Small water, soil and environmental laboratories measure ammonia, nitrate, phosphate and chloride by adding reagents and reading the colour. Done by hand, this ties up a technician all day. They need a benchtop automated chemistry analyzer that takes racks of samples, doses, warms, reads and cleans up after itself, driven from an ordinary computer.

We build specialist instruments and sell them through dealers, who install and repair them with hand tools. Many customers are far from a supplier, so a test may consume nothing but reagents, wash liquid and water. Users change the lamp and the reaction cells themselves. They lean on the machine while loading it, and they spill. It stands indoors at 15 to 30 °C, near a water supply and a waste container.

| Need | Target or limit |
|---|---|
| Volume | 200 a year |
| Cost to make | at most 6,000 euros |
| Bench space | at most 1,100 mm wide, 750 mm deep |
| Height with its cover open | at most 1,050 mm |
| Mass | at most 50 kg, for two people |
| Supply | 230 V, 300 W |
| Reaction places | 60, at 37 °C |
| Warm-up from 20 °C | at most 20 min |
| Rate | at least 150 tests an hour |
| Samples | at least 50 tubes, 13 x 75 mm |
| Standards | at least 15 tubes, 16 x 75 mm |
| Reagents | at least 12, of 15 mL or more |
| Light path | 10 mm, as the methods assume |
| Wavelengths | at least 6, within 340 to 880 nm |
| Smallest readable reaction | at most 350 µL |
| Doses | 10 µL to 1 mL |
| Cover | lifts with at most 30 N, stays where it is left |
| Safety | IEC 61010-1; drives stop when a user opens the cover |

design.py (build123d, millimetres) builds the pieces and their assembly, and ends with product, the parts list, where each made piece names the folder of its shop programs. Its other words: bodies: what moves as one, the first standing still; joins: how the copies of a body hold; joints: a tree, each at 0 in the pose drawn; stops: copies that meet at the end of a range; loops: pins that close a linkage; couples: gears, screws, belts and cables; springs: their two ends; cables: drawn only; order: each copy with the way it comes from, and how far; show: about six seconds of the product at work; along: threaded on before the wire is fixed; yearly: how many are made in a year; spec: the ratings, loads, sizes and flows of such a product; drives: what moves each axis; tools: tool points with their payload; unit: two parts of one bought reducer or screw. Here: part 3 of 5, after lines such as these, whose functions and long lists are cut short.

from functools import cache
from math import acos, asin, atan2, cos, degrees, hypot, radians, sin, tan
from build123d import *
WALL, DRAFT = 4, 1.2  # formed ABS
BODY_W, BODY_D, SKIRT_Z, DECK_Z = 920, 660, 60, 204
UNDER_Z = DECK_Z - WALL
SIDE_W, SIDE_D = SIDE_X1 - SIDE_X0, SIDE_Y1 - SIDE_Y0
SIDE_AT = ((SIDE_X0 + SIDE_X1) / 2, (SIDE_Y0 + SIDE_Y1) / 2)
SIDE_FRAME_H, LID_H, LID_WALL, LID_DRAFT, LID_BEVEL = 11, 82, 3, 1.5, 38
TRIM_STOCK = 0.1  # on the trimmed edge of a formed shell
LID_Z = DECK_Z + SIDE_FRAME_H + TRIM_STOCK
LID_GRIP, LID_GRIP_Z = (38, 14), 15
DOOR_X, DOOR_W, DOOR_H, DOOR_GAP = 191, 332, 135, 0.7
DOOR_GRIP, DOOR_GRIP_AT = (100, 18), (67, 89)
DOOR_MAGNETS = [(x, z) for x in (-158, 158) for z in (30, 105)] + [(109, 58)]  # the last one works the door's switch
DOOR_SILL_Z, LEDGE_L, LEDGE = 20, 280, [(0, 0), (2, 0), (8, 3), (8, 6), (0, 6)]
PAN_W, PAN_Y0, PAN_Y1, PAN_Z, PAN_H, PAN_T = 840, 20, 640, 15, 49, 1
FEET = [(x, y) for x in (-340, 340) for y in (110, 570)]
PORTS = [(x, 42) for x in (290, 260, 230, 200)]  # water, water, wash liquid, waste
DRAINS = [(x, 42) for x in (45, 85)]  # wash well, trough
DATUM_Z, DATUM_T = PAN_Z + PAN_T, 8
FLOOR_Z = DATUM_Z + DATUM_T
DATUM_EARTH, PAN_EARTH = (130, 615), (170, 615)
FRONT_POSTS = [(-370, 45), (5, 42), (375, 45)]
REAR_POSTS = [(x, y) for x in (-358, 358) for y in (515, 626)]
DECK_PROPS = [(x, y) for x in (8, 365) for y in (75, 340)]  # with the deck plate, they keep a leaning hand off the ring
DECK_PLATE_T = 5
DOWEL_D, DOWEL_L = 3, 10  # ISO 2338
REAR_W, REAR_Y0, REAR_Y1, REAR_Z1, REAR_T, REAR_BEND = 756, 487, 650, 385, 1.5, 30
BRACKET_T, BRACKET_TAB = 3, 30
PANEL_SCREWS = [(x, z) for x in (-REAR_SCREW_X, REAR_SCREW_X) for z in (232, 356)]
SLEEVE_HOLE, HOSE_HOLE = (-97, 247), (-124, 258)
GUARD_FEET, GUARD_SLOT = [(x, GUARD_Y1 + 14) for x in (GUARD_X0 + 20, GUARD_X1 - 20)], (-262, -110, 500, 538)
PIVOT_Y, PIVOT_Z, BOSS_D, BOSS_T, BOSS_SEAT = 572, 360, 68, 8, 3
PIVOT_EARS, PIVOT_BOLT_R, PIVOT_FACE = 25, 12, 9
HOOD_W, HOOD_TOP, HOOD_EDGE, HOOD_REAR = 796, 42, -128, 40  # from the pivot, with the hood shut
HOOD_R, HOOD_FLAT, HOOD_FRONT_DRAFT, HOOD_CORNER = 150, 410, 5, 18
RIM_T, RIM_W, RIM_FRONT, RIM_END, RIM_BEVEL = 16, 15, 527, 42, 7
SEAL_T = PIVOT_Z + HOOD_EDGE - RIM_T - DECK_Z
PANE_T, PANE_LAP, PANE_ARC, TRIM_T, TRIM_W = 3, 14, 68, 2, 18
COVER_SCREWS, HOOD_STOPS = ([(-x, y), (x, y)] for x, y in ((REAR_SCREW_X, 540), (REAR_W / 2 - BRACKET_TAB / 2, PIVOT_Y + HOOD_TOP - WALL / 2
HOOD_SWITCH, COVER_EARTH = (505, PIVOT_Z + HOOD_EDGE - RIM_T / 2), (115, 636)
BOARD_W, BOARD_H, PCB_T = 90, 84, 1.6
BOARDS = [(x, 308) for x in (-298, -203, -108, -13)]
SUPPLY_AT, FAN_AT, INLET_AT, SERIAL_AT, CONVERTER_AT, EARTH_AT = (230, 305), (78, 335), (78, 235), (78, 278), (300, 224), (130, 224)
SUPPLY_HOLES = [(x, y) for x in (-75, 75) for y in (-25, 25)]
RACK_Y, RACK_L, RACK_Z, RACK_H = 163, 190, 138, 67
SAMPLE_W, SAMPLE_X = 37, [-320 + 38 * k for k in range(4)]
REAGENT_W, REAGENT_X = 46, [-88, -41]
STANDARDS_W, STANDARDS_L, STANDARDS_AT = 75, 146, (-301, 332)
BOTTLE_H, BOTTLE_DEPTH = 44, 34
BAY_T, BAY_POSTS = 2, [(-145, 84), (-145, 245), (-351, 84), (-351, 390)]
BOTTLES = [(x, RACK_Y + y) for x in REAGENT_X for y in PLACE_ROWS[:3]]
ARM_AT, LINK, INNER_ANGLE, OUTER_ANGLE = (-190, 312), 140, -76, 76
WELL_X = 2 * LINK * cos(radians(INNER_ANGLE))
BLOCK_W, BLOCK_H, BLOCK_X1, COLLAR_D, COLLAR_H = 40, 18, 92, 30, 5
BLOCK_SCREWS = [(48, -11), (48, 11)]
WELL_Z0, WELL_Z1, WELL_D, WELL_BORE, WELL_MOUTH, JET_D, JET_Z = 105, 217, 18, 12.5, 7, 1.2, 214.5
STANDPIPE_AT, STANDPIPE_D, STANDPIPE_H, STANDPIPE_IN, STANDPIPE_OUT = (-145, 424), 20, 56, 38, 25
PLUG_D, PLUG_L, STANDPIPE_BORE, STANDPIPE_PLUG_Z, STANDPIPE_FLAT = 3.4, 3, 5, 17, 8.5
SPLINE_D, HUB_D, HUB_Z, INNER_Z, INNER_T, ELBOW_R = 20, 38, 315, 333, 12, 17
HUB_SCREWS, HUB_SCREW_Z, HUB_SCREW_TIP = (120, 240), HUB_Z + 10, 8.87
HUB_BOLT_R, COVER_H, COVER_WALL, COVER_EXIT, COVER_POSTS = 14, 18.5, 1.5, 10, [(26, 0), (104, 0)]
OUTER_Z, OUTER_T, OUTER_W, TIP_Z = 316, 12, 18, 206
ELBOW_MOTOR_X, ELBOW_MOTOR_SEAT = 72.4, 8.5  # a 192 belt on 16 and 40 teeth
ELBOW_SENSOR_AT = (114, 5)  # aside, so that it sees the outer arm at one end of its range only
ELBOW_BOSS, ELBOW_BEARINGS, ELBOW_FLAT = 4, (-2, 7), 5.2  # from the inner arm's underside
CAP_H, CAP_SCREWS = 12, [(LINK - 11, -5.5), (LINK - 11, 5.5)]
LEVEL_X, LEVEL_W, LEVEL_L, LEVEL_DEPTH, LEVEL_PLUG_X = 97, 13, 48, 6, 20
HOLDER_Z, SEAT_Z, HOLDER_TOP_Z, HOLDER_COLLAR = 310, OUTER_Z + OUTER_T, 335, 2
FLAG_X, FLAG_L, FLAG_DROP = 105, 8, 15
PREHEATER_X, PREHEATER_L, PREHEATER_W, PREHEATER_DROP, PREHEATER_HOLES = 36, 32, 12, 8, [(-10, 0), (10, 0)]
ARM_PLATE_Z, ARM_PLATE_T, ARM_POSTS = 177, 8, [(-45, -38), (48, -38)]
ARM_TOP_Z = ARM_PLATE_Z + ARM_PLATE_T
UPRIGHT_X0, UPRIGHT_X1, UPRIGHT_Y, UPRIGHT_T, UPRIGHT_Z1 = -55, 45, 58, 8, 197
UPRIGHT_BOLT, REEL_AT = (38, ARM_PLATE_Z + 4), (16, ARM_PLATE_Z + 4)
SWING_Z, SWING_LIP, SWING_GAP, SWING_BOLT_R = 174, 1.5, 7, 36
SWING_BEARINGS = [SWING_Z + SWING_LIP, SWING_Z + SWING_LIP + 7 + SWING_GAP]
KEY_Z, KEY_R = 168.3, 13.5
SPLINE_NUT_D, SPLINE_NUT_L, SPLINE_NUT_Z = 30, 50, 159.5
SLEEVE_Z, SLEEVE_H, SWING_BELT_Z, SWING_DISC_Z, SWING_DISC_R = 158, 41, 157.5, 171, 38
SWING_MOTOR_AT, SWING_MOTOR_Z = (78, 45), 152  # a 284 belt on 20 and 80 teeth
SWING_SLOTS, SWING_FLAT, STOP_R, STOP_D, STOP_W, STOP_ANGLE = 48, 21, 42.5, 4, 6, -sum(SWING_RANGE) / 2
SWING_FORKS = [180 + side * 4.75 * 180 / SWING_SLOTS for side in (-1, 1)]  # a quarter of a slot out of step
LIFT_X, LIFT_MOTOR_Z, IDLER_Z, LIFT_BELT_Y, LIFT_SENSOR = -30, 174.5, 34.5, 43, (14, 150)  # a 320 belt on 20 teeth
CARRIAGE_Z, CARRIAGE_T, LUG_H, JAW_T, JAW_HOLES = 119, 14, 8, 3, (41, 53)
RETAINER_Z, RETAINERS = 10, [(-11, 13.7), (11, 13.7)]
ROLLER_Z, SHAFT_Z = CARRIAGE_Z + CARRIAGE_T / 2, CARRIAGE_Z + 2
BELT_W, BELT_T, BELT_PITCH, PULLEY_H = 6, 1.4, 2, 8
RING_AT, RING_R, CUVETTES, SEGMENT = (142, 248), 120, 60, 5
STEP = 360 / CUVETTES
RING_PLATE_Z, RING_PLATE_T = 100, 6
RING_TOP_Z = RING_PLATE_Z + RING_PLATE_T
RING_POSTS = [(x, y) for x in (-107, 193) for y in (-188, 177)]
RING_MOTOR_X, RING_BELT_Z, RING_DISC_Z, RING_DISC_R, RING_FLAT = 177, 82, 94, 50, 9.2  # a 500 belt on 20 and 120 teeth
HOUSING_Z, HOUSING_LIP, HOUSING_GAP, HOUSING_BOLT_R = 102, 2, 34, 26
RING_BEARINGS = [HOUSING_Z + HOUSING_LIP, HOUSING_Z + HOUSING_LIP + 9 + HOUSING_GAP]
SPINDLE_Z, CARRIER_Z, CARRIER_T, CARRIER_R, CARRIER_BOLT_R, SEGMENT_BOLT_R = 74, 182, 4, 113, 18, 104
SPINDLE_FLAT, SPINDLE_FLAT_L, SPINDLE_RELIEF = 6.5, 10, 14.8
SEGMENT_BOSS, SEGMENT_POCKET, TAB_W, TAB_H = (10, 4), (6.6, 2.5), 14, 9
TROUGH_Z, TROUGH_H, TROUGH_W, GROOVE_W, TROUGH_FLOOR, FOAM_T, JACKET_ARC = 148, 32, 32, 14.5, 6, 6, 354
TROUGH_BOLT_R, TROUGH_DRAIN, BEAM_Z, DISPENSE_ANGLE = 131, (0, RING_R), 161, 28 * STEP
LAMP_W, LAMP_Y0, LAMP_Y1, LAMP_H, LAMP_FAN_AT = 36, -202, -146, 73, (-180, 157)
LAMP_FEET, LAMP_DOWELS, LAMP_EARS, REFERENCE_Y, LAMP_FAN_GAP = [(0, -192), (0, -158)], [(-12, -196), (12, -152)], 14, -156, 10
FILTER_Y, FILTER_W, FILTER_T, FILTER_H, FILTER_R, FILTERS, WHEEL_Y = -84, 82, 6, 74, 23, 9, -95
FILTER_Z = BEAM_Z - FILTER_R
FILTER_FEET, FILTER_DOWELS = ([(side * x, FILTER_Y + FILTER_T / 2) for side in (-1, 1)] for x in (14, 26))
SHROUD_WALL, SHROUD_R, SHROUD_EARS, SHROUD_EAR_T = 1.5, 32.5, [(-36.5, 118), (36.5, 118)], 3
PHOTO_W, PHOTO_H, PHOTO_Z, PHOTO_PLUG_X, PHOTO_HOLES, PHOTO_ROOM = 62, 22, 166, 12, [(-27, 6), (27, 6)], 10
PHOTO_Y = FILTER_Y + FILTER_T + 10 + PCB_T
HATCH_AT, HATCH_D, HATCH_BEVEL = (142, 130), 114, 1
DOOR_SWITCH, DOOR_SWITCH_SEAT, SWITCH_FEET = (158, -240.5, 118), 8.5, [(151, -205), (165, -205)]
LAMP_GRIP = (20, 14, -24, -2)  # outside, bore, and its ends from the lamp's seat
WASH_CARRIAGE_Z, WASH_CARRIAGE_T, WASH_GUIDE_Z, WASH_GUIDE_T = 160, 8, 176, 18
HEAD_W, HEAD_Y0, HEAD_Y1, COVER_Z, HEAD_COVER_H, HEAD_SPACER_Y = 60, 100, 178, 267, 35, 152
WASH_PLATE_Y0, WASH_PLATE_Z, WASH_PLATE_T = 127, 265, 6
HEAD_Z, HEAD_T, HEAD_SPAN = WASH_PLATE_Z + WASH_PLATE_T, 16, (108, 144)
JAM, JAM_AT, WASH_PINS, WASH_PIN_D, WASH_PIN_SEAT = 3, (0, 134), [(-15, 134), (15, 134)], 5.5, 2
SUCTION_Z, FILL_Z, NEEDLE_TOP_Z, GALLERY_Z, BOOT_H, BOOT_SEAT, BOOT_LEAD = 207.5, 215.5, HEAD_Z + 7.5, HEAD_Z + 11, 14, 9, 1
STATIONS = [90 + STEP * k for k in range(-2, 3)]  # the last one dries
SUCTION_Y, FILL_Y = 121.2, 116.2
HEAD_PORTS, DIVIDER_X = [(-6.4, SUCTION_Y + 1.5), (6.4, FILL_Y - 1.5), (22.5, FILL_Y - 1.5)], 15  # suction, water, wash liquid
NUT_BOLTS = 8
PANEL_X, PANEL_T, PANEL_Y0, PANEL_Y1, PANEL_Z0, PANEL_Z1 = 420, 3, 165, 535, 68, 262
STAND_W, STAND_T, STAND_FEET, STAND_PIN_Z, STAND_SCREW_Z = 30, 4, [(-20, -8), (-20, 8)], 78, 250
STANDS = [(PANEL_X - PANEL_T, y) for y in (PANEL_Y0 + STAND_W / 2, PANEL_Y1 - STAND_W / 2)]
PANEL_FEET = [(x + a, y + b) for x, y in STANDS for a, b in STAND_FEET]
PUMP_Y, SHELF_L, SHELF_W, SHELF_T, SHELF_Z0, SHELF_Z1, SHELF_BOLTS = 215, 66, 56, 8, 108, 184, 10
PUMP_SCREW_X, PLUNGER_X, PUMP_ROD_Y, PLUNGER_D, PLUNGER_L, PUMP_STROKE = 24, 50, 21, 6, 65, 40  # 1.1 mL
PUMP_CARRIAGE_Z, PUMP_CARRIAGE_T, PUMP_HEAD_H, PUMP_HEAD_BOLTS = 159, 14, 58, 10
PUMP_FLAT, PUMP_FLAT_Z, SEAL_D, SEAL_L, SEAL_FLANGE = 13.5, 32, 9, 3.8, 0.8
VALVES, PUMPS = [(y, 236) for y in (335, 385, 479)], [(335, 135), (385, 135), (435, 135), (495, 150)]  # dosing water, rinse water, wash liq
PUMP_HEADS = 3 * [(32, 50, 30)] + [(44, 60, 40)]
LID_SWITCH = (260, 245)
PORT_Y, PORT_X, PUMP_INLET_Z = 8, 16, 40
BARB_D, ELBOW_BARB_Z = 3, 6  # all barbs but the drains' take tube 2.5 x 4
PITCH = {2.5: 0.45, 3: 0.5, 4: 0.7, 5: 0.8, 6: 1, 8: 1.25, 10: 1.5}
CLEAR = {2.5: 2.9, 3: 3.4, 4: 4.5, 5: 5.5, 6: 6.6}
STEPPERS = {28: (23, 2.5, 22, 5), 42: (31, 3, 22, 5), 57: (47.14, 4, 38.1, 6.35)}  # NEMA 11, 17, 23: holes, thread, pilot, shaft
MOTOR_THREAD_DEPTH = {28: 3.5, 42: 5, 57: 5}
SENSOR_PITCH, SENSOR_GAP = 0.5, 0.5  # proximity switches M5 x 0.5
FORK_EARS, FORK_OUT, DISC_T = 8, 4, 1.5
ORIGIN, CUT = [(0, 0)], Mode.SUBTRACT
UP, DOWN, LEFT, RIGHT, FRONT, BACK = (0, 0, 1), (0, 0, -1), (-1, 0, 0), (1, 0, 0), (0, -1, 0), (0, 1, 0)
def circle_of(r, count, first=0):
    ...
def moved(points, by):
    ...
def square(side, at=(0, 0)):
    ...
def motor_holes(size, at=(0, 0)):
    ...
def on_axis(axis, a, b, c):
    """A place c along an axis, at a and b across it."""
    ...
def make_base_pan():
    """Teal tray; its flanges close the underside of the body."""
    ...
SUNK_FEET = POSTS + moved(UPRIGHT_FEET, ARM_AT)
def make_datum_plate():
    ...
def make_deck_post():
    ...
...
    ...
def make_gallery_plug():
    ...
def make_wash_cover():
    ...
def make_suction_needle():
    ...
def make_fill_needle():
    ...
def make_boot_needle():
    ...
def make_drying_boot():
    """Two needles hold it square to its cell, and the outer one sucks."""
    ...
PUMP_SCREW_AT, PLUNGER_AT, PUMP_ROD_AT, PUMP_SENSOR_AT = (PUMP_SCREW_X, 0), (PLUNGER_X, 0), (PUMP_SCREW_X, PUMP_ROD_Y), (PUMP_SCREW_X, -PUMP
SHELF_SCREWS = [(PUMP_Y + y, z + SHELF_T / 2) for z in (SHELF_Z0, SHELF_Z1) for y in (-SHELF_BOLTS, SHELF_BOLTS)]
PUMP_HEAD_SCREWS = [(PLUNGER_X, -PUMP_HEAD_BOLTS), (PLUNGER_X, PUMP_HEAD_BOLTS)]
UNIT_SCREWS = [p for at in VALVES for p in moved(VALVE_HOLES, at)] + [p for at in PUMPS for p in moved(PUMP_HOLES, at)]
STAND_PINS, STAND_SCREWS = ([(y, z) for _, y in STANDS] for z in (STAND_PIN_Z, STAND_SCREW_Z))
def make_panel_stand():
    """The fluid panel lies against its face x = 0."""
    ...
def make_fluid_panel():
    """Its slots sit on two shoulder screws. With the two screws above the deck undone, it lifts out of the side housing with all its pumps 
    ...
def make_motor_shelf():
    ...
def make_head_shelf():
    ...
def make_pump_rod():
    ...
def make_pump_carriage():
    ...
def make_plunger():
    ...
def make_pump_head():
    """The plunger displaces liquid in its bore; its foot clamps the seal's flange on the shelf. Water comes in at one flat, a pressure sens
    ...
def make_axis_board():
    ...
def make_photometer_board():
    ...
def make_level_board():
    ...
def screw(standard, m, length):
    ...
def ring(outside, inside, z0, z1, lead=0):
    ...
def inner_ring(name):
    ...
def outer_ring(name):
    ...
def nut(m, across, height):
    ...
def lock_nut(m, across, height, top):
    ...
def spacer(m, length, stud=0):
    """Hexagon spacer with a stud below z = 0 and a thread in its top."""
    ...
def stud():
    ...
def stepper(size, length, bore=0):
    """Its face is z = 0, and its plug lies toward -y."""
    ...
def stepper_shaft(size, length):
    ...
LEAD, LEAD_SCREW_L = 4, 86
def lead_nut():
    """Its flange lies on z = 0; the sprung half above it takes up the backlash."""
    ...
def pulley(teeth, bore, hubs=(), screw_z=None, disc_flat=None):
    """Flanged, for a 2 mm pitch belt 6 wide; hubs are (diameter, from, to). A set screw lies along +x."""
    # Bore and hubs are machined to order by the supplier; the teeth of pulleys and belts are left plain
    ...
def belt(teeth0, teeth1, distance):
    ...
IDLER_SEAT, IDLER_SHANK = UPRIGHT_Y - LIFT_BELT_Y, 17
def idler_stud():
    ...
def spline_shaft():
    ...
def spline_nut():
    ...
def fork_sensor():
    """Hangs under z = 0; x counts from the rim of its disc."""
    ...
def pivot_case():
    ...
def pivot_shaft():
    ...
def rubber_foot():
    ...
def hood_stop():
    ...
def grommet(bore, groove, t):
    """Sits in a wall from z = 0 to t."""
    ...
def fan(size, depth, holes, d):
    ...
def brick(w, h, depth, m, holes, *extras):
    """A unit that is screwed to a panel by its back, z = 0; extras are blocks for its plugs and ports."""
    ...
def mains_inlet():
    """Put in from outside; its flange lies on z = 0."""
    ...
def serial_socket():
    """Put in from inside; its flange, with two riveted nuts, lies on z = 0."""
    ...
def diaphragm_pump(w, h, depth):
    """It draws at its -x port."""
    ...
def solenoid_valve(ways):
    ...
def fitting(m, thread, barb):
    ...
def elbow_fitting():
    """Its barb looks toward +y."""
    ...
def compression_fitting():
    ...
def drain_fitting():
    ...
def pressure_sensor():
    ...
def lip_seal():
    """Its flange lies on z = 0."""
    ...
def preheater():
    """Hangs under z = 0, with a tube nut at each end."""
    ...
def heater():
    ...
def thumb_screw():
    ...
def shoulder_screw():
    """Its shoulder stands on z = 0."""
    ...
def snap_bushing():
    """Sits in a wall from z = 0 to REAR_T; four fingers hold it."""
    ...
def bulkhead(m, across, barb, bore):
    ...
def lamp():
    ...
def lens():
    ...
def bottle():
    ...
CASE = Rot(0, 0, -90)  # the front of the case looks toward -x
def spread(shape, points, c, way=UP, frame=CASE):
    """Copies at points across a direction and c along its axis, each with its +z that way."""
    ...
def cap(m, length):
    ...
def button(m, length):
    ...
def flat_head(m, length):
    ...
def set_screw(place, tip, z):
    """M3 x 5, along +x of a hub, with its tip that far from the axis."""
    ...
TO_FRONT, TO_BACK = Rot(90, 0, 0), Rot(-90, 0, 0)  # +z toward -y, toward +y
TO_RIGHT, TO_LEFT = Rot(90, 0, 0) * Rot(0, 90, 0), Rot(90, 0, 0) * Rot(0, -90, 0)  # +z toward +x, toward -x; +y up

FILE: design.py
ARM, RING, PUMP = CASE * Pos(*ARM_AT), CASE * Pos(*RING_AT), CASE * Pos(PANEL_X, PUMP_Y)
INNER = ARM * Rot(0, 0, INNER_ANGLE)
OUTER = INNER * Pos(LINK, 0) * Rot(0, 0, OUTER_ANGLE - INNER_ANGLE)
HOOD = CASE * Pos(0, PIVOT_Y, PIVOT_Z) * TO_BACK
RIM_AT = HOOD * Pos(0, 0, HOOD_EDGE - TRIM_STOCK - RIM_T)
PANE = HOOD * Pos(0, -HOOD_FLAT, HOOD_TOP - WALL)
CHEEKS = [HOOD * TO_RIGHT, HOOD * TO_LEFT]
PIVOTS = [CASE * Pos(REAR_W / 2, PIVOT_Y, PIVOT_Z) * TO_RIGHT, CASE * Pos(-REAR_W / 2, PIVOT_Y, PIVOT_Z) * TO_LEFT]
DOOR = CASE * Pos(DOOR_X, 0, SKIRT_Z) * Rot(-DRAFT, 0, 0)
LID = CASE * Pos(*SIDE_AT, LID_Z)
REAR = CASE * Pos(0, REAR_Y1, 0) * TO_FRONT  # x and y as the case's x and z
SWING_MOTOR = ARM * Pos(*SWING_MOTOR_AT, SWING_MOTOR_Z) * Rot(0, 0, 180)
LIFT_MOTOR = ARM * Pos(LIFT_X, UPRIGHT_Y + UPRIGHT_T, LIFT_MOTOR_Z) * TO_FRONT
ELBOW_MOTOR = INNER * Pos(ELBOW_MOTOR_X, 0, INNER_Z) * Rot(0, 0, -90)
RING_MOTOR = RING * Pos(RING_MOTOR_X, 0, RING_TOP_Z) * Rot(180, 0, 0)
FILTER_MOTOR = RING * Pos(0, FILTER_Y + FILTER_T, FILTER_Z) * TO_FRONT * Rot(0, 0, 90)
WASH_MOTOR = RING * Pos(*WASH_AT, RING_PLATE_Z) * Rot(0, 0, 180)
PUMP_MOTOR = PUMP * Pos(*PUMP_SCREW_AT, SHELF_Z0) * Rot(0, 0, 180)
SWING_PINION = ARM * Pos(*SWING_MOTOR_AT, SWING_BELT_Z) * Rot(0, 0, 180)
LIFT_PINION, IDLER = (ARM * Pos(LIFT_X, LIFT_BELT_Y, z) * TO_BACK for z in (LIFT_MOTOR_Z, IDLER_Z))
RING_PINION = RING * Pos(RING_MOTOR_X, 0, RING_BELT_Z)
SWING_WHEEL, RING_WHEEL = INNER * Pos(0, 0, SWING_BELT_Z), RING * Pos(0, 0, RING_BELT_Z) * Rot(0, 0, -90)
ELBOW_WHEEL = OUTER * Pos(0, 0, ELBOW_TOP - PULLEY_H) * Rot(0, 0, 180)
FILTER_WHEEL = RING * Pos(0, WHEEL_Y, FILTER_Z) * TO_BACK * Rot(0, 0, -90)
PINION_HUB, PINION_SCREW = ((16, PULLEY_H, 14.5),), 11.3
SWING_HUBS, SWING_SCREW = ((52, PULLEY_H, SWING_DISC_Z - SWING_BELT_Z), (43.5, PULLEY_H, SWING_BEARINGS[0] - SWING_BELT_Z)), KEY_Z - SWING_BELT_Z
RING_HUBS, RING_SCREW = ((28, SPINDLE_Z - RING_BELT_Z, RING_DISC_Z - RING_BELT_Z), (20, PULLEY_H, RING_BEARINGS[0] - RING_BELT_Z)), -4
SWING_HUB_FLAT, RING_HUB_FLAT = (SWING_FLAT, SWING_DISC_Z - SWING_BELT_Z, 30, STOP_ANGLE - INNER_ANGLE), (RING_FLAT, RING_DISC_Z - RING_BELT_Z, 30, 90)
WASH_TOP_Z, PUMP_TOP_Z = WASH_CARRIAGE_Z + WASH_CARRIAGE_T, PUMP_CARRIAGE_Z + PUMP_CARRIAGE_T
HEAD_TOP_Z, PUMP_HEAD_Z = HEAD_Z + HEAD_T, SHELF_Z1 + SHELF_T
NUTS = [RING * Pos(*WASH_AT, WASH_TOP_Z), PUMP * Pos(*PUMP_SCREW_AT, PUMP_TOP_Z)]
FORKS = [ARM * Rot(0, 0, a) * Pos(SWING_DISC_R, 0, ARM_PLATE_Z) for a in SWING_FORKS] + [RING * Rot(0, 0, 180) * Pos(RING_DISC_R, 0, RING_PLATE_Z)]
PROXIMITY = [ARM * Pos(LIFT_SENSOR[0], UPRIGHT_Y, LIFT_SENSOR[1]) * TO_BACK, INNER * Pos(*ELBOW_SENSOR_AT, OUTER_Z + OUTER_T + SENSOR_GAP),
             RING * Pos(0, WHEEL_Y + 5 + SENSOR_GAP, FILTER_Z - FILTER_R) * TO_BACK, RING * Pos(*WASH_SENSOR_AT, WASH_TOP_Z + SENSOR_GAP),
             PUMP * Pos(*PUMP_SENSOR_AT, PUMP_TOP_Z + SENSOR_GAP), RING * Pos(*JAM_AT, HEAD_Z + SENSOR_GAP)]
REEDS = [CASE * Pos(-REAR_W / 2, *HOOD_SWITCH) * TO_RIGHT, CASE * Pos(PANEL_X - 8, *LID_SWITCH) * TO_RIGHT, RING * Pos(*DOOR_SWITCH) * TO_BACK]
SWITCH_NUTS = [place * Pos(0, 0, z) for place, z in zip(PROXIMITY + REEDS, (UPRIGHT_T, 2, 11.5, 5, 8, HEAD_T - SENSOR_GAP, BRACKET_T, 8, DOOR_SWITCH_SEAT + BRACKET_T))]
LID_WALL_AT = LID * Pos(LID_WALL - SIDE_W / 2, LID_SWITCH[0] - SIDE_AT[1]) * Rot(0, LID_DRAFT, 0)
SEGMENTS = [RING * Rot(0, 0, STEP * k) * Pos(0, 0, CARRIER_Z + CARRIER_T) for k in range(0, CUVETTES, SEGMENT)]
ELBOW_PINION, ELBOW_HUB, ELBOW_SCREW = ELBOW_MOTOR * Pos(0, 0, INNER_T + 1), ((14, -6.5, 0),), -3.3
EARTH_WASHERS = [CASE * Pos(*DATUM_EARTH, FLOOR_Z), REAR * Pos(*EARTH_AT, REAR_T), CASE * Pos(*COVER_EARTH, REAR_Z1 - REAR_T) * Rot(180, 0, 0), CASE * Pos(*PAN_EARTH, PAN_Z) * Rot(180, 0, 0)]
GALLERY_PLUGS = [(DIVIDER_X, FILL_Y)] + [(x, y) for x in (-HEAD_W / 2, HEAD_W / 2 - PLUG_L) for y in (SUCTION_Y, FILL_Y)]
STANDOFF_H = 10

if __name__ == "__main__":
    deck_post, bay_post, arm_post, ring_post = make_deck_post(), make_bay_post(), make_arm_post(), make_ring_post()
    segment, pad, boss, axis_board = make_cuvette_segment(), make_pivot_pad(), make_pivot_boss(), make_axis_board()
    foot, optic = rubber_foot(), lens()
    assembly = Compound(children=[
        # Base and body
        CASE * Pos(0, 0, PAN_Z) * make_base_pan(),  # Base pan-1
        CASE * Pos(0, 0, DATUM_Z) * make_datum_plate(),  # Datum plate-1
        *[place * ring(8, 4.3, 0, 0.5) for place in EARTH_WASHERS],  # Lock washer
        EARTH_WASHERS[3] * Pos(0, 0, 0.5) * button(4, 8),  # Pan earth screw-1
        *spread(cap(4, 6), [DATUM_EARTH], FLOOR_Z + 0.5),  # Chassis earth screw
        *spread(foot, FEET, 0),  # Foot
        *spread(bulkhead(8, 13, BARB_D, 2), PORTS, PAN_Y1, BACK),  # Bulkhead
        *spread(nut(8, 13, 4), PORTS, PAN_Y1 - PAN_T, FRONT),  # Bulkhead nut
        *spread(bulkhead(10, 16, 7, 5), DRAINS, PAN_Y1, BACK),  # Drain bulkhead
        *spread(nut(10, 16, 5), DRAINS, PAN_Y1 - PAN_T, FRONT),  # Drain nut
        *spread(flat_head(4, 16), SUNK_FEET, DATUM_Z, DOWN),  # Post screw
        *spread(deck_post, FRONT_POSTS + REAR_POSTS + DECK_PROPS, FLOOR_Z),  # Deck post
        CASE * Pos(0, 0, SKIRT_Z) * make_body_shell(),  # Body shell-1
        *spread(flat_head(4, 16), FRONT_POSTS, DECK_Z),  # Deck screw
        DOOR * make_door(),  # Door-1
        DOOR * Pos(0, WALL + 1, 0) * TO_FRONT * make_door_frame(),  # Door frame-1
        DOOR * Pos(0, WALL, DOOR_SILL_Z) * make_door_ledge(),  # Door ledge-1
        DOOR * Pos(DOOR_GRIP_AT[0], 0, DOOR_GRIP_AT[1]) * TO_FRONT * make_door_grip(),  # Door grip-1
        *spread(ring(10, 0, 0, 2), DOOR_MAGNETS, WALL - 2, BACK, DOOR),  # Door magnet
        CASE * Pos(*SIDE_AT, DECK_Z) * make_side_frame(),  # Side frame-1
        LID * make_side_lid(),  # Side lid-1
        LID * Pos(0, -SIDE_D / 2, LID_GRIP_Z) * TO_FRONT * make_lid_grip(),  # Lid grip-1
        LID_WALL_AT * on_axis("x", 0, LID_SWITCH[1] - LID_Z, 0) * ring(10, 0, 0, 3),  # Lid magnet-1
        CASE * Pos(0, 0, DECK_Z) * make_deck_plate(),  # Deck plate-1
        *spread(flat_head(4, 16), DECK_PROPS, DECK_Z + DECK_PLATE_T),  # Deck plate screw
        CASE * Pos(*HATCH_AT, DECK_Z + DECK_PLATE_T) * make_hatch_ring(),  # Hatch ring-1
        CASE * Pos(*HATCH_AT, DECK_Z + DECK_PLATE_T + 3) * make_hatch_lid(),  # Hatch lid-1
        CASE * Pos(*STANDPIPE_AT, DECK_Z) * make_standpipe(),  # Standpipe-1
        CASE * Pos(*STANDPIPE_AT, DECK_Z + STANDPIPE_PLUG_Z) * make_standpipe_plug(),  # Standpipe plug-1
        *spread(cap(6, 16), [STANDPIPE_AT], UNDER_Z, DOWN),  # Standpipe screw
        CASE * Pos(*STANDPIPE_AT) * on_axis("y", 0, DECK_Z + STANDPIPE_IN, STANDPIPE_FLAT) * fitting(5, 4, 4),  # Inlet fitting-1
        *[place * fitting(5, 4, 4) for place in (CASE * Pos(*STANDPIPE_AT) * Pos(0, -STANDPIPE_FLAT, DECK_Z + STANDPIPE_OUT) * TO_FRONT,
                                                 ARM * Pos(WELL_X, BLOCK_W / 2, JET_Z) * TO_BACK)],  # Rinse fitting
        # Rear housing
        CASE * Pos(REAR_W / 2, 0, DECK_Z) * make_right_bracket(),  # Right bracket-1
        CASE * Pos(-REAR_W / 2, 0, DECK_Z) * make_left_bracket(),  # Left bracket-1
        *spread(cap(4, 20), REAR_POSTS, DECK_Z + BRACKET_T),  # Bracket screw
        CASE * Pos(0, 0, DECK_Z) * make_splash_guard(),  # Splash guard-1
        *spread(button(4, 12), GUARD_FEET, DECK_Z + REAR_T),  # Guard screw
        *spread(nut(4, 7, 3.2), GUARD_FEET, UNDER_Z, DOWN),  # Guard nut
        CASE * Pos(0, REAR_Y0, DECK_Z) * make_rear_cover(),  # Rear cover-1
        *spread(button(3, 6), COVER_SCREWS, REAR_Z1),  # Cover screw
        *spread(snap_bushing(), [SLEEVE_HOLE], REAR_Y0, BACK),  # Sleeve grommet
        *spread(grommet(9.5, 12.5, REAR_T), [HOSE_HOLE], REAR_Y0, BACK),  # Hose grommet
        *spread(hood_stop(), HOOD_STOPS, REAR_Z1),  # Hood stop
        *spread(cap(3, 10), HOOD_STOPS, REAR_Z1 + 4),  # Stop screw
        REAR * Pos(0, DECK_Z) * make_rear_panel(),  # Rear panel-1
        *spread(button(3, 6), PANEL_SCREWS, REAR_Y1, BACK),  # Panel screw
        *spread(ring(4.2, 3, 0, STANDOFF_H), BOARD_SCREWS, 0, UP, REAR),  # Standoff
        *spread(axis_board, BOARDS, STANDOFF_H, UP, REAR),  # Axis board
        *spread(button(3, 6), BOARD_SCREWS, STANDOFF_H + PCB_T, UP, REAR),  # Board screw
        REAR * Pos(*SUPPLY_AT, REAR_T) * brick(215, 115, 30, 4, SUPPLY_HOLES, (-90, -10, -65, -50, 4, 20)),  # Supply-1
        *spread(button(4, 6), moved(SUPPLY_HOLES, SUPPLY_AT), REAR_Y1, BACK),  # Supply screw
        REAR * Pos(*CONVERTER_AT, REAR_T) * brick(58, 24, 20, 3, CONVERTER_HOLES),  # Lamp converter-1
        REAR * Pos(*FAN_AT, REAR_T) * fan(60, 15, 50, CLEAR[4]),  # Case fan-1
        *spread(button(4, 20), FAN_SCREWS, REAR_Y1, BACK),  # Fan screw
        *spread(nut(4, 7, 3.2), FAN_SCREWS, REAR_T + 15, UP, REAR),  # Fan nut

        *spread(button(3, 8), moved(CONVERTER_HOLES, CONVERTER_AT), REAR_Y1, BACK),  # Converter screw
        REAR * Pos(*INLET_AT) * mains_inlet(),  # Mains inlet-1
        REAR * Pos(*SERIAL_AT, REAR_T) * serial_socket(),  # Serial socket-1
        *spread(button(3, 8), INLET_SCREWS, REAR_Y1 + 3, BACK),  # Socket screw
        *spread(button(3, 6), SERIAL_SCREWS, REAR_Y1, BACK),  # Serial screw
        *spread(nut(3, 5.5, 2.4), INLET_SCREWS, REAR_T, UP, REAR),  # Socket nut
        *[place * Pos(0, 0, -REAR_T) * Rot(180, 0, 0) * button(4, 12) for place in EARTH_WASHERS[1:3]],  # Earth screw
        *[place * Pos(0, 0, 0.5) * nut(4, 7, 3.2) for place in EARTH_WASHERS[1:3]],  # Earth nut
        # Hood
        PIVOTS[0] * pivot_case(),  # Pivot case-1
        PIVOTS[1] * pivot_case(),  # Left pivot case-1
        CHEEKS[0] * Pos(0, 0, REAR_W / 2) * pivot_shaft(),  # Pivot shaft-1
        CHEEKS[1] * Pos(0, 0, REAR_W / 2) * pivot_shaft(),  # Left pivot shaft-1
        *[place * Pos(x, 0, 3) * button(4, 12) for place in PIVOTS for x in (-PIVOT_EARS, PIVOT_EARS)],  # Pivot screw
        *[place * Pos(x, 0, -BRACKET_T) * Rot(180, 0, 0) * lock_nut(4, 7, 3.2, 5) for place in PIVOTS for x in (-PIVOT_EARS, PIVOT_EARS)],  # Pivot nut
        HOOD * make_hood_shell(),  # Hood shell-1
        RIM_AT * make_hood_rim(),  # Hood rim-1
        RIM_AT * Pos(0, 0, -SEAL_T) * make_hood_seal(),  # Hood seal-1
        PANE * make_window(),  # Window-1
        PANE * Pos(0, 0, -PANE_T) * make_window_trim(),  # Window trim-1
        RIM_AT * on_axis("x", HOOD_SWITCH[0] - PIVOT_Y, RIM_T / 2, RIM_W - HOOD_W / 2) * ring(10, 0, 0, 3),  # Hood magnet-1
        *[place * Pos(0, 0, REAR_W / 2 + PIVOT_FACE) * pad for place in CHEEKS],  # Pivot pad
        *[place * Pos(0, 0, hood_side(0)) * boss for place in CHEEKS],  # Pivot boss
        *[place * Pos(*at, hood_side(0) + BOSS_SEAT) * button(4, 16) for place in CHEEKS for at in circle_of(PIVOT_BOLT_R, 3, 90)],  # Boss screw
        # Racks
        *spread(bay_post, BAY_POSTS, FLOOR_Z),  # Bay post
        CASE * Pos(0, 0, RACK_Z - BAY_T) * make_rack_bay(),  # Rack bay-1
        *spread(stud(), rack_studs(), RACK_Z - BAY_T),  # Rack stud
        *spread(button(4, 12), BAY_POSTS, RACK_Z),  # Bay screw
        *spread(make_sample_rack(), [(x, RACK_Y) for x in SAMPLE_X], RACK_Z),  # Sample rack
        *spread(make_reagent_rack(), [(x, RACK_Y) for x in REAGENT_X], RACK_Z),  # Reagent rack
        CASE * Pos(*STANDARDS_AT, RACK_Z) * make_standards_rack(),  # Standards rack-1
        *spread(bottle(), BOTTLES, RACK_Z + RACK_H - BOTTLE_DEPTH),  # Reagent bottle
        # Swing
        *spread(arm_post, ARM_POSTS, FLOOR_Z, UP, ARM),  # Arm post
        ARM * Pos(0, 0, ARM_PLATE_Z) * make_arm_plate(),  # Arm plate-1
        *spread(cap(4, 16), ARM_POSTS, ARM_TOP_Z, UP, ARM),  # Arm plate screw
        *spread(ring(STOP_D, 0, 0, 16, 0.4), STOP_PINS, ARM_TOP_Z - 16, UP, ARM),  # Stop pin
        ARM * Pos(0, 0, SWING_Z) * make_swing_housing(),  # Swing housing-1
        *spread(cap(3, 12), circle_of(SWING_BOLT_R, 3, 60), ARM_TOP_Z + 5, UP, ARM),  # Swing housing screw
        *[ARM * Pos(0, 0, z) * outer_ring("6808") for z in SWING_BEARINGS],  # Swing bearing outer
        *[ARM * Pos(0, 0, z) * inner_ring("6808") for z in SWING_BEARINGS],  # Swing bearing inner
        ARM * Pos(0, 0, SWING_BEARINGS[0] + 7) * make_swing_spacer(),  # Swing spacer-1
        ARM * Pos(0, 0, SWING_BEARINGS[0] + 7) * make_swing_bush(),  # Swing bush-1
        INNER * Pos(0, 0, SLEEVE_Z) * make_swing_sleeve(),  # Swing sleeve-1
        INNER * Pos(0, 0, SPLINE_NUT_Z) * spline_nut(),  # Spline nut-1
        INNER * Pos(0, 0, SHAFT_Z) * spline_shaft(),  # Spline shaft-1
        SWING_WHEEL * pulley(80, 40, SWING_HUBS, SWING_SCREW, SWING_HUB_FLAT),  # Swing pulley-1
        INNER * on_axis("x", 0, KEY_Z, KEY_R + 12) * screw("ISO4026", 3, 12),  # Key screw-1
        ARM * Pos(0, 0, SWING_DISC_Z) * Rot(0, 0, STOP_ANGLE) * make_swing_disc(),  # Swing disc-1
        SWING_MOTOR * stepper(42, 40),  # Swing motor-1
        SWING_MOTOR * stepper_shaft(42, 24),  # Swing rotor-1
        *spread(spacer(3, ARM_PLATE_Z - SWING_MOTOR_Z), motor_holes(42), 0, UP, SWING_MOTOR),  # Motor spacer
        *spread(button(3, 16), motor_holes(42, SWING_MOTOR_AT), ARM_TOP_Z, UP, ARM),  # Swing motor screw
        *[place * pulley(20, 5, PINION_HUB, PINION_SCREW) for place in (SWING_PINION, LIFT_PINION)],  # Motor pulley
        ARM * Pos(0, 0, SWING_BELT_Z) * Rot(0, 0, degrees(atan2(*SWING_MOTOR_AT[::-1]))) * belt(80, 20, hypot(*SWING_MOTOR_AT)),  # Swing belt-1
        *[place * fork_sensor() for place in FORKS],  # Fork sensor
        *[place * Pos(FORK_OUT, y, -2) * Rot(180, 0, 0) * cap(3, 8) for place in FORKS for y in (-FORK_EARS, FORK_EARS)],  # Fork screw
        *[place * ring(5, 0, 0, 20) for place in PROXIMITY],  # Proximity switch
        REEDS[0] * ring(5, 0, 0, 20),  # Hood switch-1
        REEDS[1] * ring(5, 0, 0, 20),  # Lid switch-1
        REEDS[2] * ring(5, 0, 0, 20),  # Door switch-1
        *[place * nut(5, 8, 2.5) for place in SWITCH_NUTS],  # Switch nut
        *[set_screw(*seat) for seat in ((SWING_PINION, 2, PINION_SCREW), (LIFT_PINION, 2, PINION_SCREW), (ELBOW_WHEEL, ELBOW_FLAT, PULLEY_H / 2),
                                        (OUTER * Rot(0, 0, 180), ELBOW_FLAT, OUTER_Z + OUTER_T / 2), (RING_PINION, 2.675, PINION_SCREW), (RING_WHEEL, SPINDLE_FLAT, RING_SCREW), (FILTER_WHEEL, 2, 7.5),
                                        (ELBOW_PINION, 2, ELBOW_SCREW))],  # Set screw
        # Lift
        ARM * Pos(0, UPRIGHT_Y + UPRIGHT_T, FLOOR_Z) * TO_FRONT * make_lift_plate(),  # Lift plate-1
        *spread(cap(4, 16), [UPRIGHT_BOLT], UPRIGHT_Y + UPRIGHT_T, BACK, ARM),  # Lift plate screw
        *spread(ring(32, CLEAR[4], 0, 14, 1), [REEL_AT], UPRIGHT_Y + UPRIGHT_T, BACK, ARM),  # Spring reel
        *spread(cap(4, 30), [REEL_AT], UPRIGHT_Y + UPRIGHT_T + 14, BACK, ARM),  # Reel screw
        LIFT_MOTOR * stepper(42, 40),  # Lift motor-1
        LIFT_MOTOR * stepper_shaft(42, 24),  # Lift rotor-1
        *spread(flat_head(3, 12), motor_holes(42), UPRIGHT_T, UP, LIFT_MOTOR),  # Lift motor screw
        IDLER * idler_stud(),  # Idler stud-1
        IDLER * pulley(20, 5),  # Idler-1
        IDLER * Pos(0, 0, IDLER_SEAT + UPRIGHT_T) * ring(10, 5.3, 0, 1),  # Idler washer-1
        IDLER * Pos(0, 0, IDLER_SEAT + UPRIGHT_T + 1) * lock_nut(5, 8, 4.7, 6.2),  # Idler nut-1
        IDLER * Rot(0, 0, -90) * belt(20, 20, LIFT_MOTOR_Z - IDLER_Z),  # Lift belt-1
        ARM * Pos(0, 0, CARRIAGE_Z) * make_lift_carriage(),  # Lift carriage-1
        ARM * Pos(0, 0, SHAFT_Z) * outer_ring("6001"),  # Carriage bearing outer-1
        ARM * Pos(0, 0, SHAFT_Z) * inner_ring("6001"),  # Carriage bearing inner-1
        *spread(ring(9, 3.2, 0, 0.8), RETAINERS, CARRIAGE_Z + RETAINER_Z, UP, ARM),  # Retainer washer
        *spread(button(3, 8), RETAINERS, CARRIAGE_Z + RETAINER_Z + 0.8, UP, ARM),  # Retainer screw
        ARM * Pos(0, 0, SHAFT_Z) * ring(15, 5.3, -1.2, 0),  # Shaft washer-1
        *spread(cap(5, 12), ORIGIN, SHAFT_Z - 1.2, DOWN, ARM),  # Shaft screw
        *spread(ring(7, 3.2, 0, 0.5), [(0, ROLLER_Z)], UPRIGHT_Y - 0.5, BACK, ARM),  # Roller washer
        *spread(ring(10, 3, 0, 4, 0.15), [(0, ROLLER_Z)], UPRIGHT_Y, BACK, ARM),  # Roller
        *spread(spacer(3, 14, 10), [(0, ROLLER_Z)], UPRIGHT_Y + 4, BACK, ARM),  # Roller pin
        ARM * Pos(JAW_X - BELT_T, sum(JAW_HOLES) / 2, JAW_Z) * TO_LEFT * make_belt_jaw(),  # Belt jaw-1
        *spread(cap(3, 10), [(y, JAW_Z) for y in JAW_HOLES], JAW_X - BELT_T - JAW_T, LEFT, ARM),  # Jaw screw
        # Wash block
        *spread(spacer(4, UNDER_Z - ARM_TOP_Z), BLOCK_SCREWS, ARM_TOP_Z, UP, ARM),  # Block spacer
        ARM * Pos(0, 0, DECK_Z) * make_wash_block(),  # Wash block-1
        ARM * Pos(WELL_X, 0, WELL_Z0) * make_wash_well(),  # Wash well-1
        *spread(cap(4, 25), BLOCK_SCREWS, DECK_Z + BLOCK_H - 5, UP, ARM),  # Block screw
        # Inner arm and elbow
        INNER * Pos(0, 0, HUB_Z) * make_arm_hub(),  # Arm hub-1
        *[INNER * Rot(0, 0, a) * on_axis("x", 0, HUB_SCREW_Z, HUB_SCREW_TIP + 10) * screw("ISO4026", 3, 10) for a in HUB_SCREWS],  # Hub screw
        INNER * Pos(0, 0, INNER_Z) * make_inner_arm(),  # Inner arm-1
        *spread(cap(3, 20), circle_of(HUB_BOLT_R, 3, 60), INNER_Z + INNER_T, UP, INNER),  # Arm screw
        INNER * Pos(0, 0, INNER_Z + INNER_T) * make_arm_cover(),  # Arm cover-1
        *spread(cap(3, 10), COVER_POSTS, INNER_Z + INNER_T + 3, UP, INNER),  # Arm cover screw
        *spread(grommet(6, 9, 2.4), [(0, INNER_Z + INNER_T + COVER_EXIT)], -HUB_D / 2, RIGHT, INNER),  # Arm grommet
        ELBOW_MOTOR * stepper(28, 40),  # Elbow motor-1
        ELBOW_MOTOR * stepper_shaft(28, 20),  # Elbow rotor-1
        *spread(ring(6, 2.7, 0, 0.5), motor_holes(28), ELBOW_MOTOR_SEAT, UP, ELBOW_MOTOR),  # Elbow motor washer
        *spread(cap(2.5, 12), motor_holes(28), ELBOW_MOTOR_SEAT + 0.5, UP, ELBOW_MOTOR),  # Elbow motor screw
        ELBOW_PINION * pulley(16, 5, ELBOW_HUB, ELBOW_SCREW),  # Elbow motor pulley-1
        ELBOW_WHEEL * pulley(40, 12, ((14.5, -1, 0),), PULLEY_H / 2),  # Elbow pulley-1
        INNER * Pos(LINK, 0, ELBOW_TOP - PULLEY_H) * Rot(0, 0, 180) * belt(40, 16, LINK - ELBOW_MOTOR_X),  # Elbow belt-1
        *[INNER * Pos(LINK, 0, INNER_Z + z) * outer_ring("6801") for z in ELBOW_BEARINGS],  # Elbow bearing outer
        *[INNER * Pos(LINK, 0, INNER_Z + z) * inner_ring("6801") for z in ELBOW_BEARINGS],  # Elbow bearing inner
        INNER * Pos(LINK, 0, INNER_Z + ELBOW_BEARINGS[0] + 5) * make_elbow_spacer(),  # Elbow spacer-1
        INNER * Pos(LINK, 0, INNER_Z + ELBOW_BEARINGS[0] + 5) * make_elbow_bush(),  # Elbow bush-1
        # Outer arm and probe
        OUTER * Pos(0, 0, OUTER_Z) * make_elbow_shaft(),  # Elbow shaft-1
        OUTER * Pos(0, 0, OUTER_Z) * make_outer_arm(),  # Outer arm-1
        OUTER * Pos(LEVEL_X, 0, OUTER_Z + OUTER_T - LEVEL_DEPTH) * make_level_board(),  # Level board-1
        OUTER * Pos(PREHEATER_X, 0, OUTER_Z) * preheater(),  # Preheater-1
        *spread(cap(2.5, 20), moved(PREHEATER_HOLES, (PREHEATER_X, 0)), OUTER_Z - PREHEATER_W, DOWN, OUTER),  # Preheater screw
        OUTER * Pos(LINK, 0, HOLDER_Z) * make_probe_holder(),  # Probe holder-1
        OUTER * Pos(LINK, 0, TIP_Z) * make_probe(),  # Probe-1
        OUTER * on_axis("x", 0, PROBE_LEG_Z, FLAG_X) * make_probe_flag(),  # Probe flag-1
        OUTER * Pos(LINK, 0, SEAT_Z + HOLDER_COLLAR) * make_probe_spring(),  # Probe spring-1
        OUTER * Pos(LINK, 0, OUTER_Z + OUTER_T) * make_probe_cap(),  # Probe cap-1
        *spread(cap(2.5, 20), CAP_SCREWS, SEAT_Z + CAP_H, UP, OUTER),  # Cap screw
        # Cuvette ring
        *spread(ring_post, RING_POSTS, FLOOR_Z, UP, RING),  # Ring post
        RING * Pos(0, 0, RING_PLATE_Z) * make_ring_plate(),  # Ring plate-1
        RING * Pos(DOOR_SWITCH[0], DOOR_SWITCH[1] + DOOR_SWITCH_SEAT, RING_TOP_Z) * make_switch_bracket(),  # Switch bracket-1
        *spread(cap(3, 8), SWITCH_FEET, RING_TOP_Z + BRACKET_T, UP, RING),  # Switch bracket screw
        *spread(cap(4, 16), RING_POSTS, RING_TOP_Z, UP, RING),  # Ring plate screw
        *spread(ring(DOWEL_D, 0, 0, DOWEL_L, 0.3), DOWELS, RING_PLATE_Z, UP, RING),  # Dowel
        RING * Pos(0, 0, HOUSING_Z) * make_spindle_housing(),  # Spindle housing-1
        *spread(cap(4, 12), circle_of(HOUSING_BOLT_R, 3, 90), RING_TOP_Z + 6, UP, RING),  # Spindle housing screw
        *[RING * Pos(0, 0, z) * outer_ring("6002") for z in RING_BEARINGS],  # Spindle bearing outer
        *[RING * Pos(0, 0, z) * inner_ring("6002") for z in RING_BEARINGS],  # Spindle bearing inner
        RING * Pos(0, 0, RING_BEARINGS[0] + 9) * make_spindle_spacer(),  # Spindle spacer-1
        RING * Pos(0, 0, RING_BEARINGS[0] + 9) * make_spindle_bush(),  # Spindle bush-1
        RING * Pos(0, 0, SPINDLE_Z) * make_spindle(),  # Spindle-1
        RING_WHEEL * pulley(120, 15, RING_HUBS, RING_SCREW, RING_HUB_FLAT),  # Ring pulley-1
        RING * Pos(0, 0, RING_DISC_Z) * make_ring_disc(),  # Ring disc-1
        RING_MOTOR * stepper(57, 56),  # Ring motor-1
        RING_MOTOR * stepper_shaft(57, 24),  # Ring rotor-1
        *spread(button(4, 10), motor_holes(57), RING_PLATE_T, UP, RING_MOTOR),  # Ring motor screw
        RING_PINION * pulley(20, 6.35, PINION_HUB, PINION_SCREW),  # Ring motor pulley-1
        RING * Pos(0, 0, RING_BELT_Z) * belt(120, 20, RING_MOTOR_X),  # Ring belt-1
        RING * Pos(0, 0, CARRIER_Z) * make_carrier(),  # Carrier-1
        *spread(cap(4, 10), circle_of(CARRIER_BOLT_R, 3), CARRIER_Z + CARRIER_T, UP, RING),  # Carrier screw
        *[place * segment for place in SEGMENTS],  # Cuvette segment
        *[place * Pos(SEGMENT_BOLT_R, 0, SEGMENT_BOSS[1]) * thumb_screw() for place in SEGMENTS],  # Segment screw
        *[place * Pos(SEGMENT_BOLT_R, 0, 1) * ring(6, 3, 0, 0.5) for place in SEGMENTS],  # Segment washer
        RING * Pos(0, 0, TROUGH_Z) * make_trough(),  # Trough-1
        RING * Pos(0, 0, TROUGH_Z) * heater(),  # Heater-1
        *spread(drain_fitting(), [TROUGH_DRAIN], TROUGH_Z, DOWN, RING),  # Drain fitting
        RING * Pos(0, 0, TROUGH_Z) * Rot(0, 0, -87) * make_trough_jacket(),  # Trough jacket-1
        *spread(make_trough_spacer(), TROUGH_BOLTS, RING_TOP_Z, UP, RING),  # Trough spacer
        *spread(cap(4, 60), TROUGH_BOLTS, RING_PLATE_Z, DOWN, RING),  # Trough screw
        RING * Pos(0, 0, RING_TOP_Z) * make_lamp_house(),  # Lamp house-1
        *spread(cap(4, 16), LAMP_FEET, RING_PLATE_Z, DOWN, RING),  # Lamp house screw
        RING * Pos(0, LAMP_Y0, BEAM_Z) * TO_BACK * lamp(),  # Lamp-1
        RING * Pos(0, LAMP_Y0, BEAM_Z) * TO_BACK * ring(*LAMP_GRIP),  # Lamp grip-1
        *spread(cap(3, 8), [(-LAMP_EARS, BEAM_Z), (LAMP_EARS, BEAM_Z)], LAMP_Y0 - 2, FRONT, RING),  # Lamp screw
        *spread(spacer(3, LAMP_FAN_GAP), square(32, LAMP_FAN_AT), LAMP_W / 2, RIGHT, RING),  # Lamp fan spacer
        RING * Pos(LAMP_W / 2 + LAMP_FAN_GAP, *LAMP_FAN_AT) * TO_RIGHT * fan(40, 10, 32, CLEAR[3]),  # Lamp fan-1
        *spread(cap(3, 16), square(32, LAMP_FAN_AT), LAMP_W / 2 + LAMP_FAN_GAP + 10, RIGHT, RING),  # Lamp fan screw
        *[RING * place * optic for place in (Pos(0, LAMP_Y1 - 4, BEAM_Z) * TO_BACK, Pos(0, FILTER_Y + 4, BEAM_Z) * TO_FRONT)],  # Lens
        RING * Pos(0, REFERENCE_Y, RING_TOP_Z + LAMP_H - 10) * ring(5.4, 0, 0, 10),  # Reference diode-1
        RING * Pos(0, FILTER_Y + FILTER_T, RING_TOP_Z) * TO_FRONT * make_filter_bracket(),  # Filter bracket-1
        *spread(cap(3, 12), FILTER_FEET, RING_PLATE_Z, DOWN, RING),  # Filter bracket screw
        FILTER_MOTOR * stepper(28, 40),  # Filter motor-1
        FILTER_MOTOR * stepper_shaft(28, 15),  # Filter rotor-1
        *spread(cap(2.5, 8), motor_holes(28), FILTER_T - 1, UP, FILTER_MOTOR),  # Filter motor screw
        FILTER_WHEEL * make_filter_wheel(),  # Filter wheel-1
        *spread(ring(10, 0, 0, 3.5), FILTER_PLACES, 0, UP, FILTER_WHEEL),  # Filter
        RING * Pos(0, FILTER_Y, RING_TOP_Z) * TO_FRONT * make_wheel_cover(),  # Wheel cover-1
        *spread(cap(3, 8), SHROUD_EARS, FILTER_Y - SHROUD_EAR_T, FRONT, RING),  # Wheel cover screw
        *spread(spacer(3, 10), moved(PHOTO_HOLES, (0, PHOTO_Z)), FILTER_Y + FILTER_T, BACK, RING),  # Photometer spacer
        RING * Pos(0, PHOTO_Y, PHOTO_Z) * TO_FRONT * make_photometer_board(),  # Photometer board-1
        RING * Pos(0, FILTER_Y + FILTER_T, PHOTO_Z) * TO_FRONT * make_detector_cover(),  # Detector cover-1
        *spread(grommet(5, 8, SHROUD_WALL), PHOTO_PLUGS, PHOTO_Y + PHOTO_ROOM, BACK, RING),  # Detector grommet
        *spread(cap(3, 20), moved(PHOTO_HOLES, (0, PHOTO_Z)), PHOTO_Y + PHOTO_ROOM + SHROUD_WALL, BACK, RING),  # Photometer screw
        # Wash head
        *[place * stepper(42, 34, 8) for place in (WASH_MOTOR, PUMP_MOTOR)],  # Screw motor
        *[place * ring(8, 0, -20, LEAD_SCREW_L, 0.5) for place in (WASH_MOTOR, PUMP_MOTOR)],  # Lead screw
        *[place * lead_nut() for place in NUTS],  # Lead nut
        *[place * Pos(0, y, 3.5) * cap(3, 10) for place in NUTS for y in (-NUT_BOLTS, NUT_BOLTS)],  # Nut screw
        *spread(cap(3, 10), motor_holes(42), RING_PLATE_T, UP, WASH_MOTOR),  # Wash motor screw
        RING * Pos(*WASH_AT, WASH_CARRIAGE_Z) * make_wash_carriage(),  # Wash carriage-1
        *spread(make_wash_rod(), WASH_ROD_AT, WASH_TOP_Z, UP, RING),  # Wash rod
        *spread(cap(4, 16), WASH_ROD_AT, WASH_CARRIAGE_Z, DOWN, RING),  # Wash rod screw
        *spread(make_guide_spacer(), WASH_POST_AT, RING_TOP_Z, UP, RING),  # Guide spacer
        *spread(cap(4, 12), WASH_POST_AT, RING_PLATE_Z, DOWN, RING),  # Guide foot screw
        RING * Pos(*WASH_AT, WASH_GUIDE_Z) * make_wash_guide(),  # Wash guide-1
        *spread(cap(4, 25), WASH_POST_AT, WASH_GUIDE_Z + WASH_GUIDE_T, UP, RING),  # Guide screw
        RING * Pos(0, 0, WASH_PLATE_Z) * make_wash_plate(),  # Wash plate-1
        *spread(make_wash_pin(), WASH_PINS, HEAD_Z, UP, RING),  # Wash pin
        *spread(cap(3, 12), WASH_PINS, WASH_PLATE_Z, DOWN, RING),  # Wash pin screw
        *spread(make_wash_spring(), WASH_PINS, HEAD_TOP_Z, UP, RING),  # Wash spring
        RING * Pos(0, 0, HEAD_Z) * make_wash_head(),  # Wash head-1
        *spread(cap(4, 16), WASH_ROD_AT, HEAD_Z, UP, RING),  # Wash head screw
        *[RING * on_axis("x", y, GALLERY_Z, x) * make_gallery_plug() for x, y in GALLERY_PLUGS],  # Gallery plug
        *spread(elbow_fitting(), HEAD_PORTS, HEAD_TOP_Z, UP, RING),  # Head fitting
        *spread(make_suction_needle(), SUCTION_AT[:-1], SUCTION_Z, UP, RING),  # Suction needle
        *spread(make_fill_needle(), FILL_AT[:-1], FILL_Z, UP, RING),  # Fill needle
        *spread(make_boot_needle(), [SUCTION_AT[-1], FILL_AT[-1]], SUCTION_Z + BOOT_H - BOOT_SEAT, UP, RING),  # Boot needle
        RING * Rot(0, 0, STATIONS[-1]) * Pos(RING_R, 0, SUCTION_Z) * make_drying_boot(),  # Drying boot-1
        RING * Pos(0, HEAD_SPACER_Y, HEAD_Z) * spacer(4, 30),  # Head spacer-1
        RING * Pos(0, 0, COVER_Z) * make_wash_cover(),  # Wash cover-1
        RING * Pos(0, HEAD_SPACER_Y, COVER_Z + HEAD_COVER_H) * cap(4, 8),  # Wash cover screw-1
        # Fluidics
        *spread(make_panel_stand(), STANDS, FLOOR_Z),  # Panel stand
        *spread(shoulder_screw(), STAND_PINS, PANEL_X - PANEL_T, RIGHT),  # Stand pin
        CASE * Pos(PANEL_X, 0, 0) * make_fluid_panel(),  # Fluid panel-1
        *spread(cap(4, 8), STAND_SCREWS, PANEL_X, RIGHT),  # Stand screw

        *spread(cap(4, 10), PANEL_FEET, FLOOR_Z + STAND_T),  # Panel foot screw
        PUMP * Pos(0, 0, SHELF_Z0) * make_motor_shelf(),  # Motor shelf-1
        PUMP * Pos(0, 0, SHELF_Z1) * make_head_shelf(),  # Head shelf-1
        *spread(cap(4, 10), SHELF_SCREWS, PANEL_X - PANEL_T, LEFT),  # Shelf screw
        *spread(cap(3, 12), motor_holes(42), SHELF_T, UP, PUMP_MOTOR),  # Pump motor screw
        PUMP * Pos(*PUMP_ROD_AT, SHELF_Z0 + 2) * make_pump_rod(),  # Pump rod-1
        PUMP * Pos(0, 0, PUMP_CARRIAGE_Z) * make_pump_carriage(),  # Pump carriage-1
        PUMP * Pos(*PLUNGER_AT, PUMP_TOP_Z) * make_plunger(),  # Plunger-1
        *spread(cap(3, 20), [PLUNGER_AT], PUMP_CARRIAGE_Z, DOWN, PUMP),  # Plunger screw
        PUMP * Pos(*PLUNGER_AT, PUMP_HEAD_Z) * make_pump_head(),  # Pump head-1
        PUMP * Pos(*PLUNGER_AT, PUMP_HEAD_Z) * lip_seal(),  # Plunger seal-1
        *spread(cap(3, 16), PUMP_HEAD_SCREWS, SHELF_Z1, DOWN, PUMP),  # Pump head screw
        PUMP * Pos(*PLUNGER_AT, PUMP_HEAD_Z + PUMP_HEAD_H) * compression_fitting(),  # Pump fitting-1
        PUMP * on_axis("y", PLUNGER_X, PUMP_HEAD_Z + PUMP_INLET_Z, PUMP_FLAT) * fitting(5, 4, 4),  # Inlet fitting-2
        *spread(pressure_sensor(), [(PLUNGER_X, PUMP_HEAD_Z + PUMP_INLET_Z)], -PUMP_FLAT, FRONT, PUMP),  # Pressure sensor
        *[CASE * Pos(PANEL_X, *at) * TO_RIGHT * solenoid_valve(2) for at in VALVES[::2]],  # Shut-off valve
        CASE * Pos(PANEL_X, *VALVES[1]) * TO_RIGHT * solenoid_valve(3),  # Changeover valve-1
        *[CASE * Pos(PANEL_X, *at) * TO_RIGHT * diaphragm_pump(*PUMP_HEADS[0]) for at in PUMPS[:-1]],  # Feed pump
        CASE * Pos(PANEL_X, *PUMPS[-1]) * TO_RIGHT * diaphragm_pump(*PUMP_HEADS[-1]),  # Waste pump-1
        *spread(button(3, 8), UNIT_SCREWS, PANEL_X - PANEL_T, LEFT),  # Fluid unit screw
    ])


# ======== Product

def made(material, finish, folder=None, **more):
    return {"material": material, "finish": finish, "folder": folder, **more}


def bought(name, finish, grams, material="mild steel S235", **more):
    return {"bought": name, "finish": finish, "grams": grams, "material": material, **more}


def thread(male, m, start, end, pitch=0):
    return {"male": male, "d": m, "pitch": pitch or PITCH.get(m, 1.25), "from": list(start), "to": list(end)}


def taps(m, points, z0, z1):
    return [thread(False, m, (*p, z0), (*p, z1)) for p in points]


def motor(name, size, grams, shaft_grams, *names):
    """The case and the shaft of one stepper."""
    return {names[0]: bought(name, "black paint", grams - shaft_grams, threads=taps(STEPPERS[size][1], motor_holes(size), 0, -MOTOR_THREAD_DEPTH[size])), names[1]: bought(name, "steel", shaft_grams)}


def pivot(hand, case, shaft):
    """The case and the shaft of one hood pivot. The two face opposite ways, so their springs are of opposite hands."""
    name = f"{hand}-hand {PIVOT}"
    return {case: bought(name, "zinc steel", 220), shaft: bought(name, "zinc steel", 80, threads=taps(4, circle_of(PIVOT_BOLT_R, 3, 90), PIVOT_FACE, 3.1))}


def hex_spacer(m, length, stud=0):
    return bought(f"hexagon spacer M{m} x {length}, male and female", "nickel", round(0.016 * m * m * length + 0.3, 1), "brass C360",
                  threads=[thread(True, m, (0, 0, 0), (0, 0, -(stud or 1.5 * m))), thread(False, m, (0, 0, length), (0, 0, length - min(10, length - 2)))])


def timing_pulley(teeth, bore, grams, screw_z=None, r=0):
    return bought(f"timing pulley 2GT, {teeth} teeth, bore {bore}", "aluminium", grams, ALU, threads=[thread(False, 3, (r, 0, screw_z), (bore / 2, 0, screw_z))] if screw_z else [])


def barbed(m, length, finish="white plastic", kind="barbed tube"):
    return bought(f"{kind} fitting M{m}, with its sealing washer", finish, 1, "PP", threads=[thread(True, m, (0, 0, 0), (0, 0, -length))])


ALU, SHEET_ALU, POM, STAINLESS, TURNED_STEEL, WET_STEEL = "aluminium 6061-T6", "aluminium 5052-H32", "acetal (POM)", "stainless steel 304", "stainless steel 303", "stainless steel 316"
WHITE, WHITE_PAINT, BLACK, ANODISED = "#f4f1e4 plastic", "#f4f1e4 paint", "black plastic", "black anodised aluminium"
PIECES = {
    "Base pan": made("steel DC01", "#1f8a8c paint"),
    **{name: made("ABS", WHITE) for name in ("Body shell", "Door", "Door ledge", "Side lid", "Hatch lid", "Hood shell", "Hood rim")},
    "Side frame": made("ABS", BLACK),
    **{name: made("PA12", BLACK) for name in ("Hatch ring", "Door grip", "Lid grip", "Pivot pad", "Pivot boss", "Probe cap", "Wheel cover", "Detector cover")},
    "Arm cover": made("PA12", "#33382f plastic"),
    "Door frame": made("galvanised steel DX51D", "zinc steel"),
    **{name: made("steel DC01", WHITE_PAINT) for name in ("Right bracket", "Left bracket")},
    "Deck plate": made(ALU, WHITE_PAINT),
    **{name: made(SHEET_ALU, WHITE_PAINT) for name in ("Rear cover", "Rear panel")},
    **{name: made(SHEET_ALU, "aluminium") for name in ("Rack bay", "Fluid panel", "Splash guard", "Switch bracket")},
    "Panel stand": made("steel DC01", "zinc steel"),
    **{name: made("rubber EPDM", "black rubber") for name in ("Hood seal", "Window trim")},
    "Window": made("acrylic", "#6b6350 clear"),
    **{name: made(POM, "#4a4640 plastic") for name in ("Sample rack", "Reagent rack", "Standards rack")},
    **{name: made("PVC", BLACK) for name in ("Standpipe", "Wash block", "Probe holder", "Wash head", "Gallery plug", "Standpipe plug")},
    **{name: made("PVC", "white plastic") for name in ("Wash well", "Drying boot", "Probe flag")},
    **{name: made(POM, "white plastic") for name in ("Trough spacer", "Wash guide")},
    **{name: made(ALU, "aluminium") for name in ("Datum plate", "Deck post", "Bay post", "Arm post", "Ring post", "Arm plate", "Lift plate", "Swing housing", "Swing spacer", "Swing sleeve",
                                                 "Lift carriage", "Belt jaw", "Ring plate", "Spindle housing", "Spindle spacer", "Elbow spacer", "Wash carriage", "Motor shelf", "Head shelf",
                                                 "Swing bush", "Spindle bush", "Elbow bush", "Guide spacer", "Wash plate")},
    **{name: made(ALU, ANODISED) for name in ("Arm hub", "Inner arm", "Outer arm", "Carrier", "Trough", "Lamp house", "Filter bracket", "Filter wheel")},
    **{name: made(STAINLESS, "stainless steel") for name in ("Swing disc", "Ring disc", "Probe spring", "Wash spring")},
    "Wash cover": made(STAINLESS, "#4c4c42 paint"),
    **{name: made(TURNED_STEEL, "stainless steel") for name in ("Elbow shaft", "Spindle", "Wash rod", "Wash pin", "Pump rod")},
    **{name: made(WET_STEEL, "stainless steel") for name in ("Probe", "Suction needle", "Fill needle", "Boot needle", "Plunger")},
    "Pump carriage": made("brass C360", "brass"),
    **{name: made("acrylic", "clear") for name in ("Cuvette segment", "Pump head")},
    "Trough jacket": made("foam", "black rubber"),
    **{name: made("FR4", "green") for name in ("Axis board", "Photometer board", "Level board")},
}
for name, piece in PIECES.items():
    piece["folder"] = name.lower().replace(" ", "_")
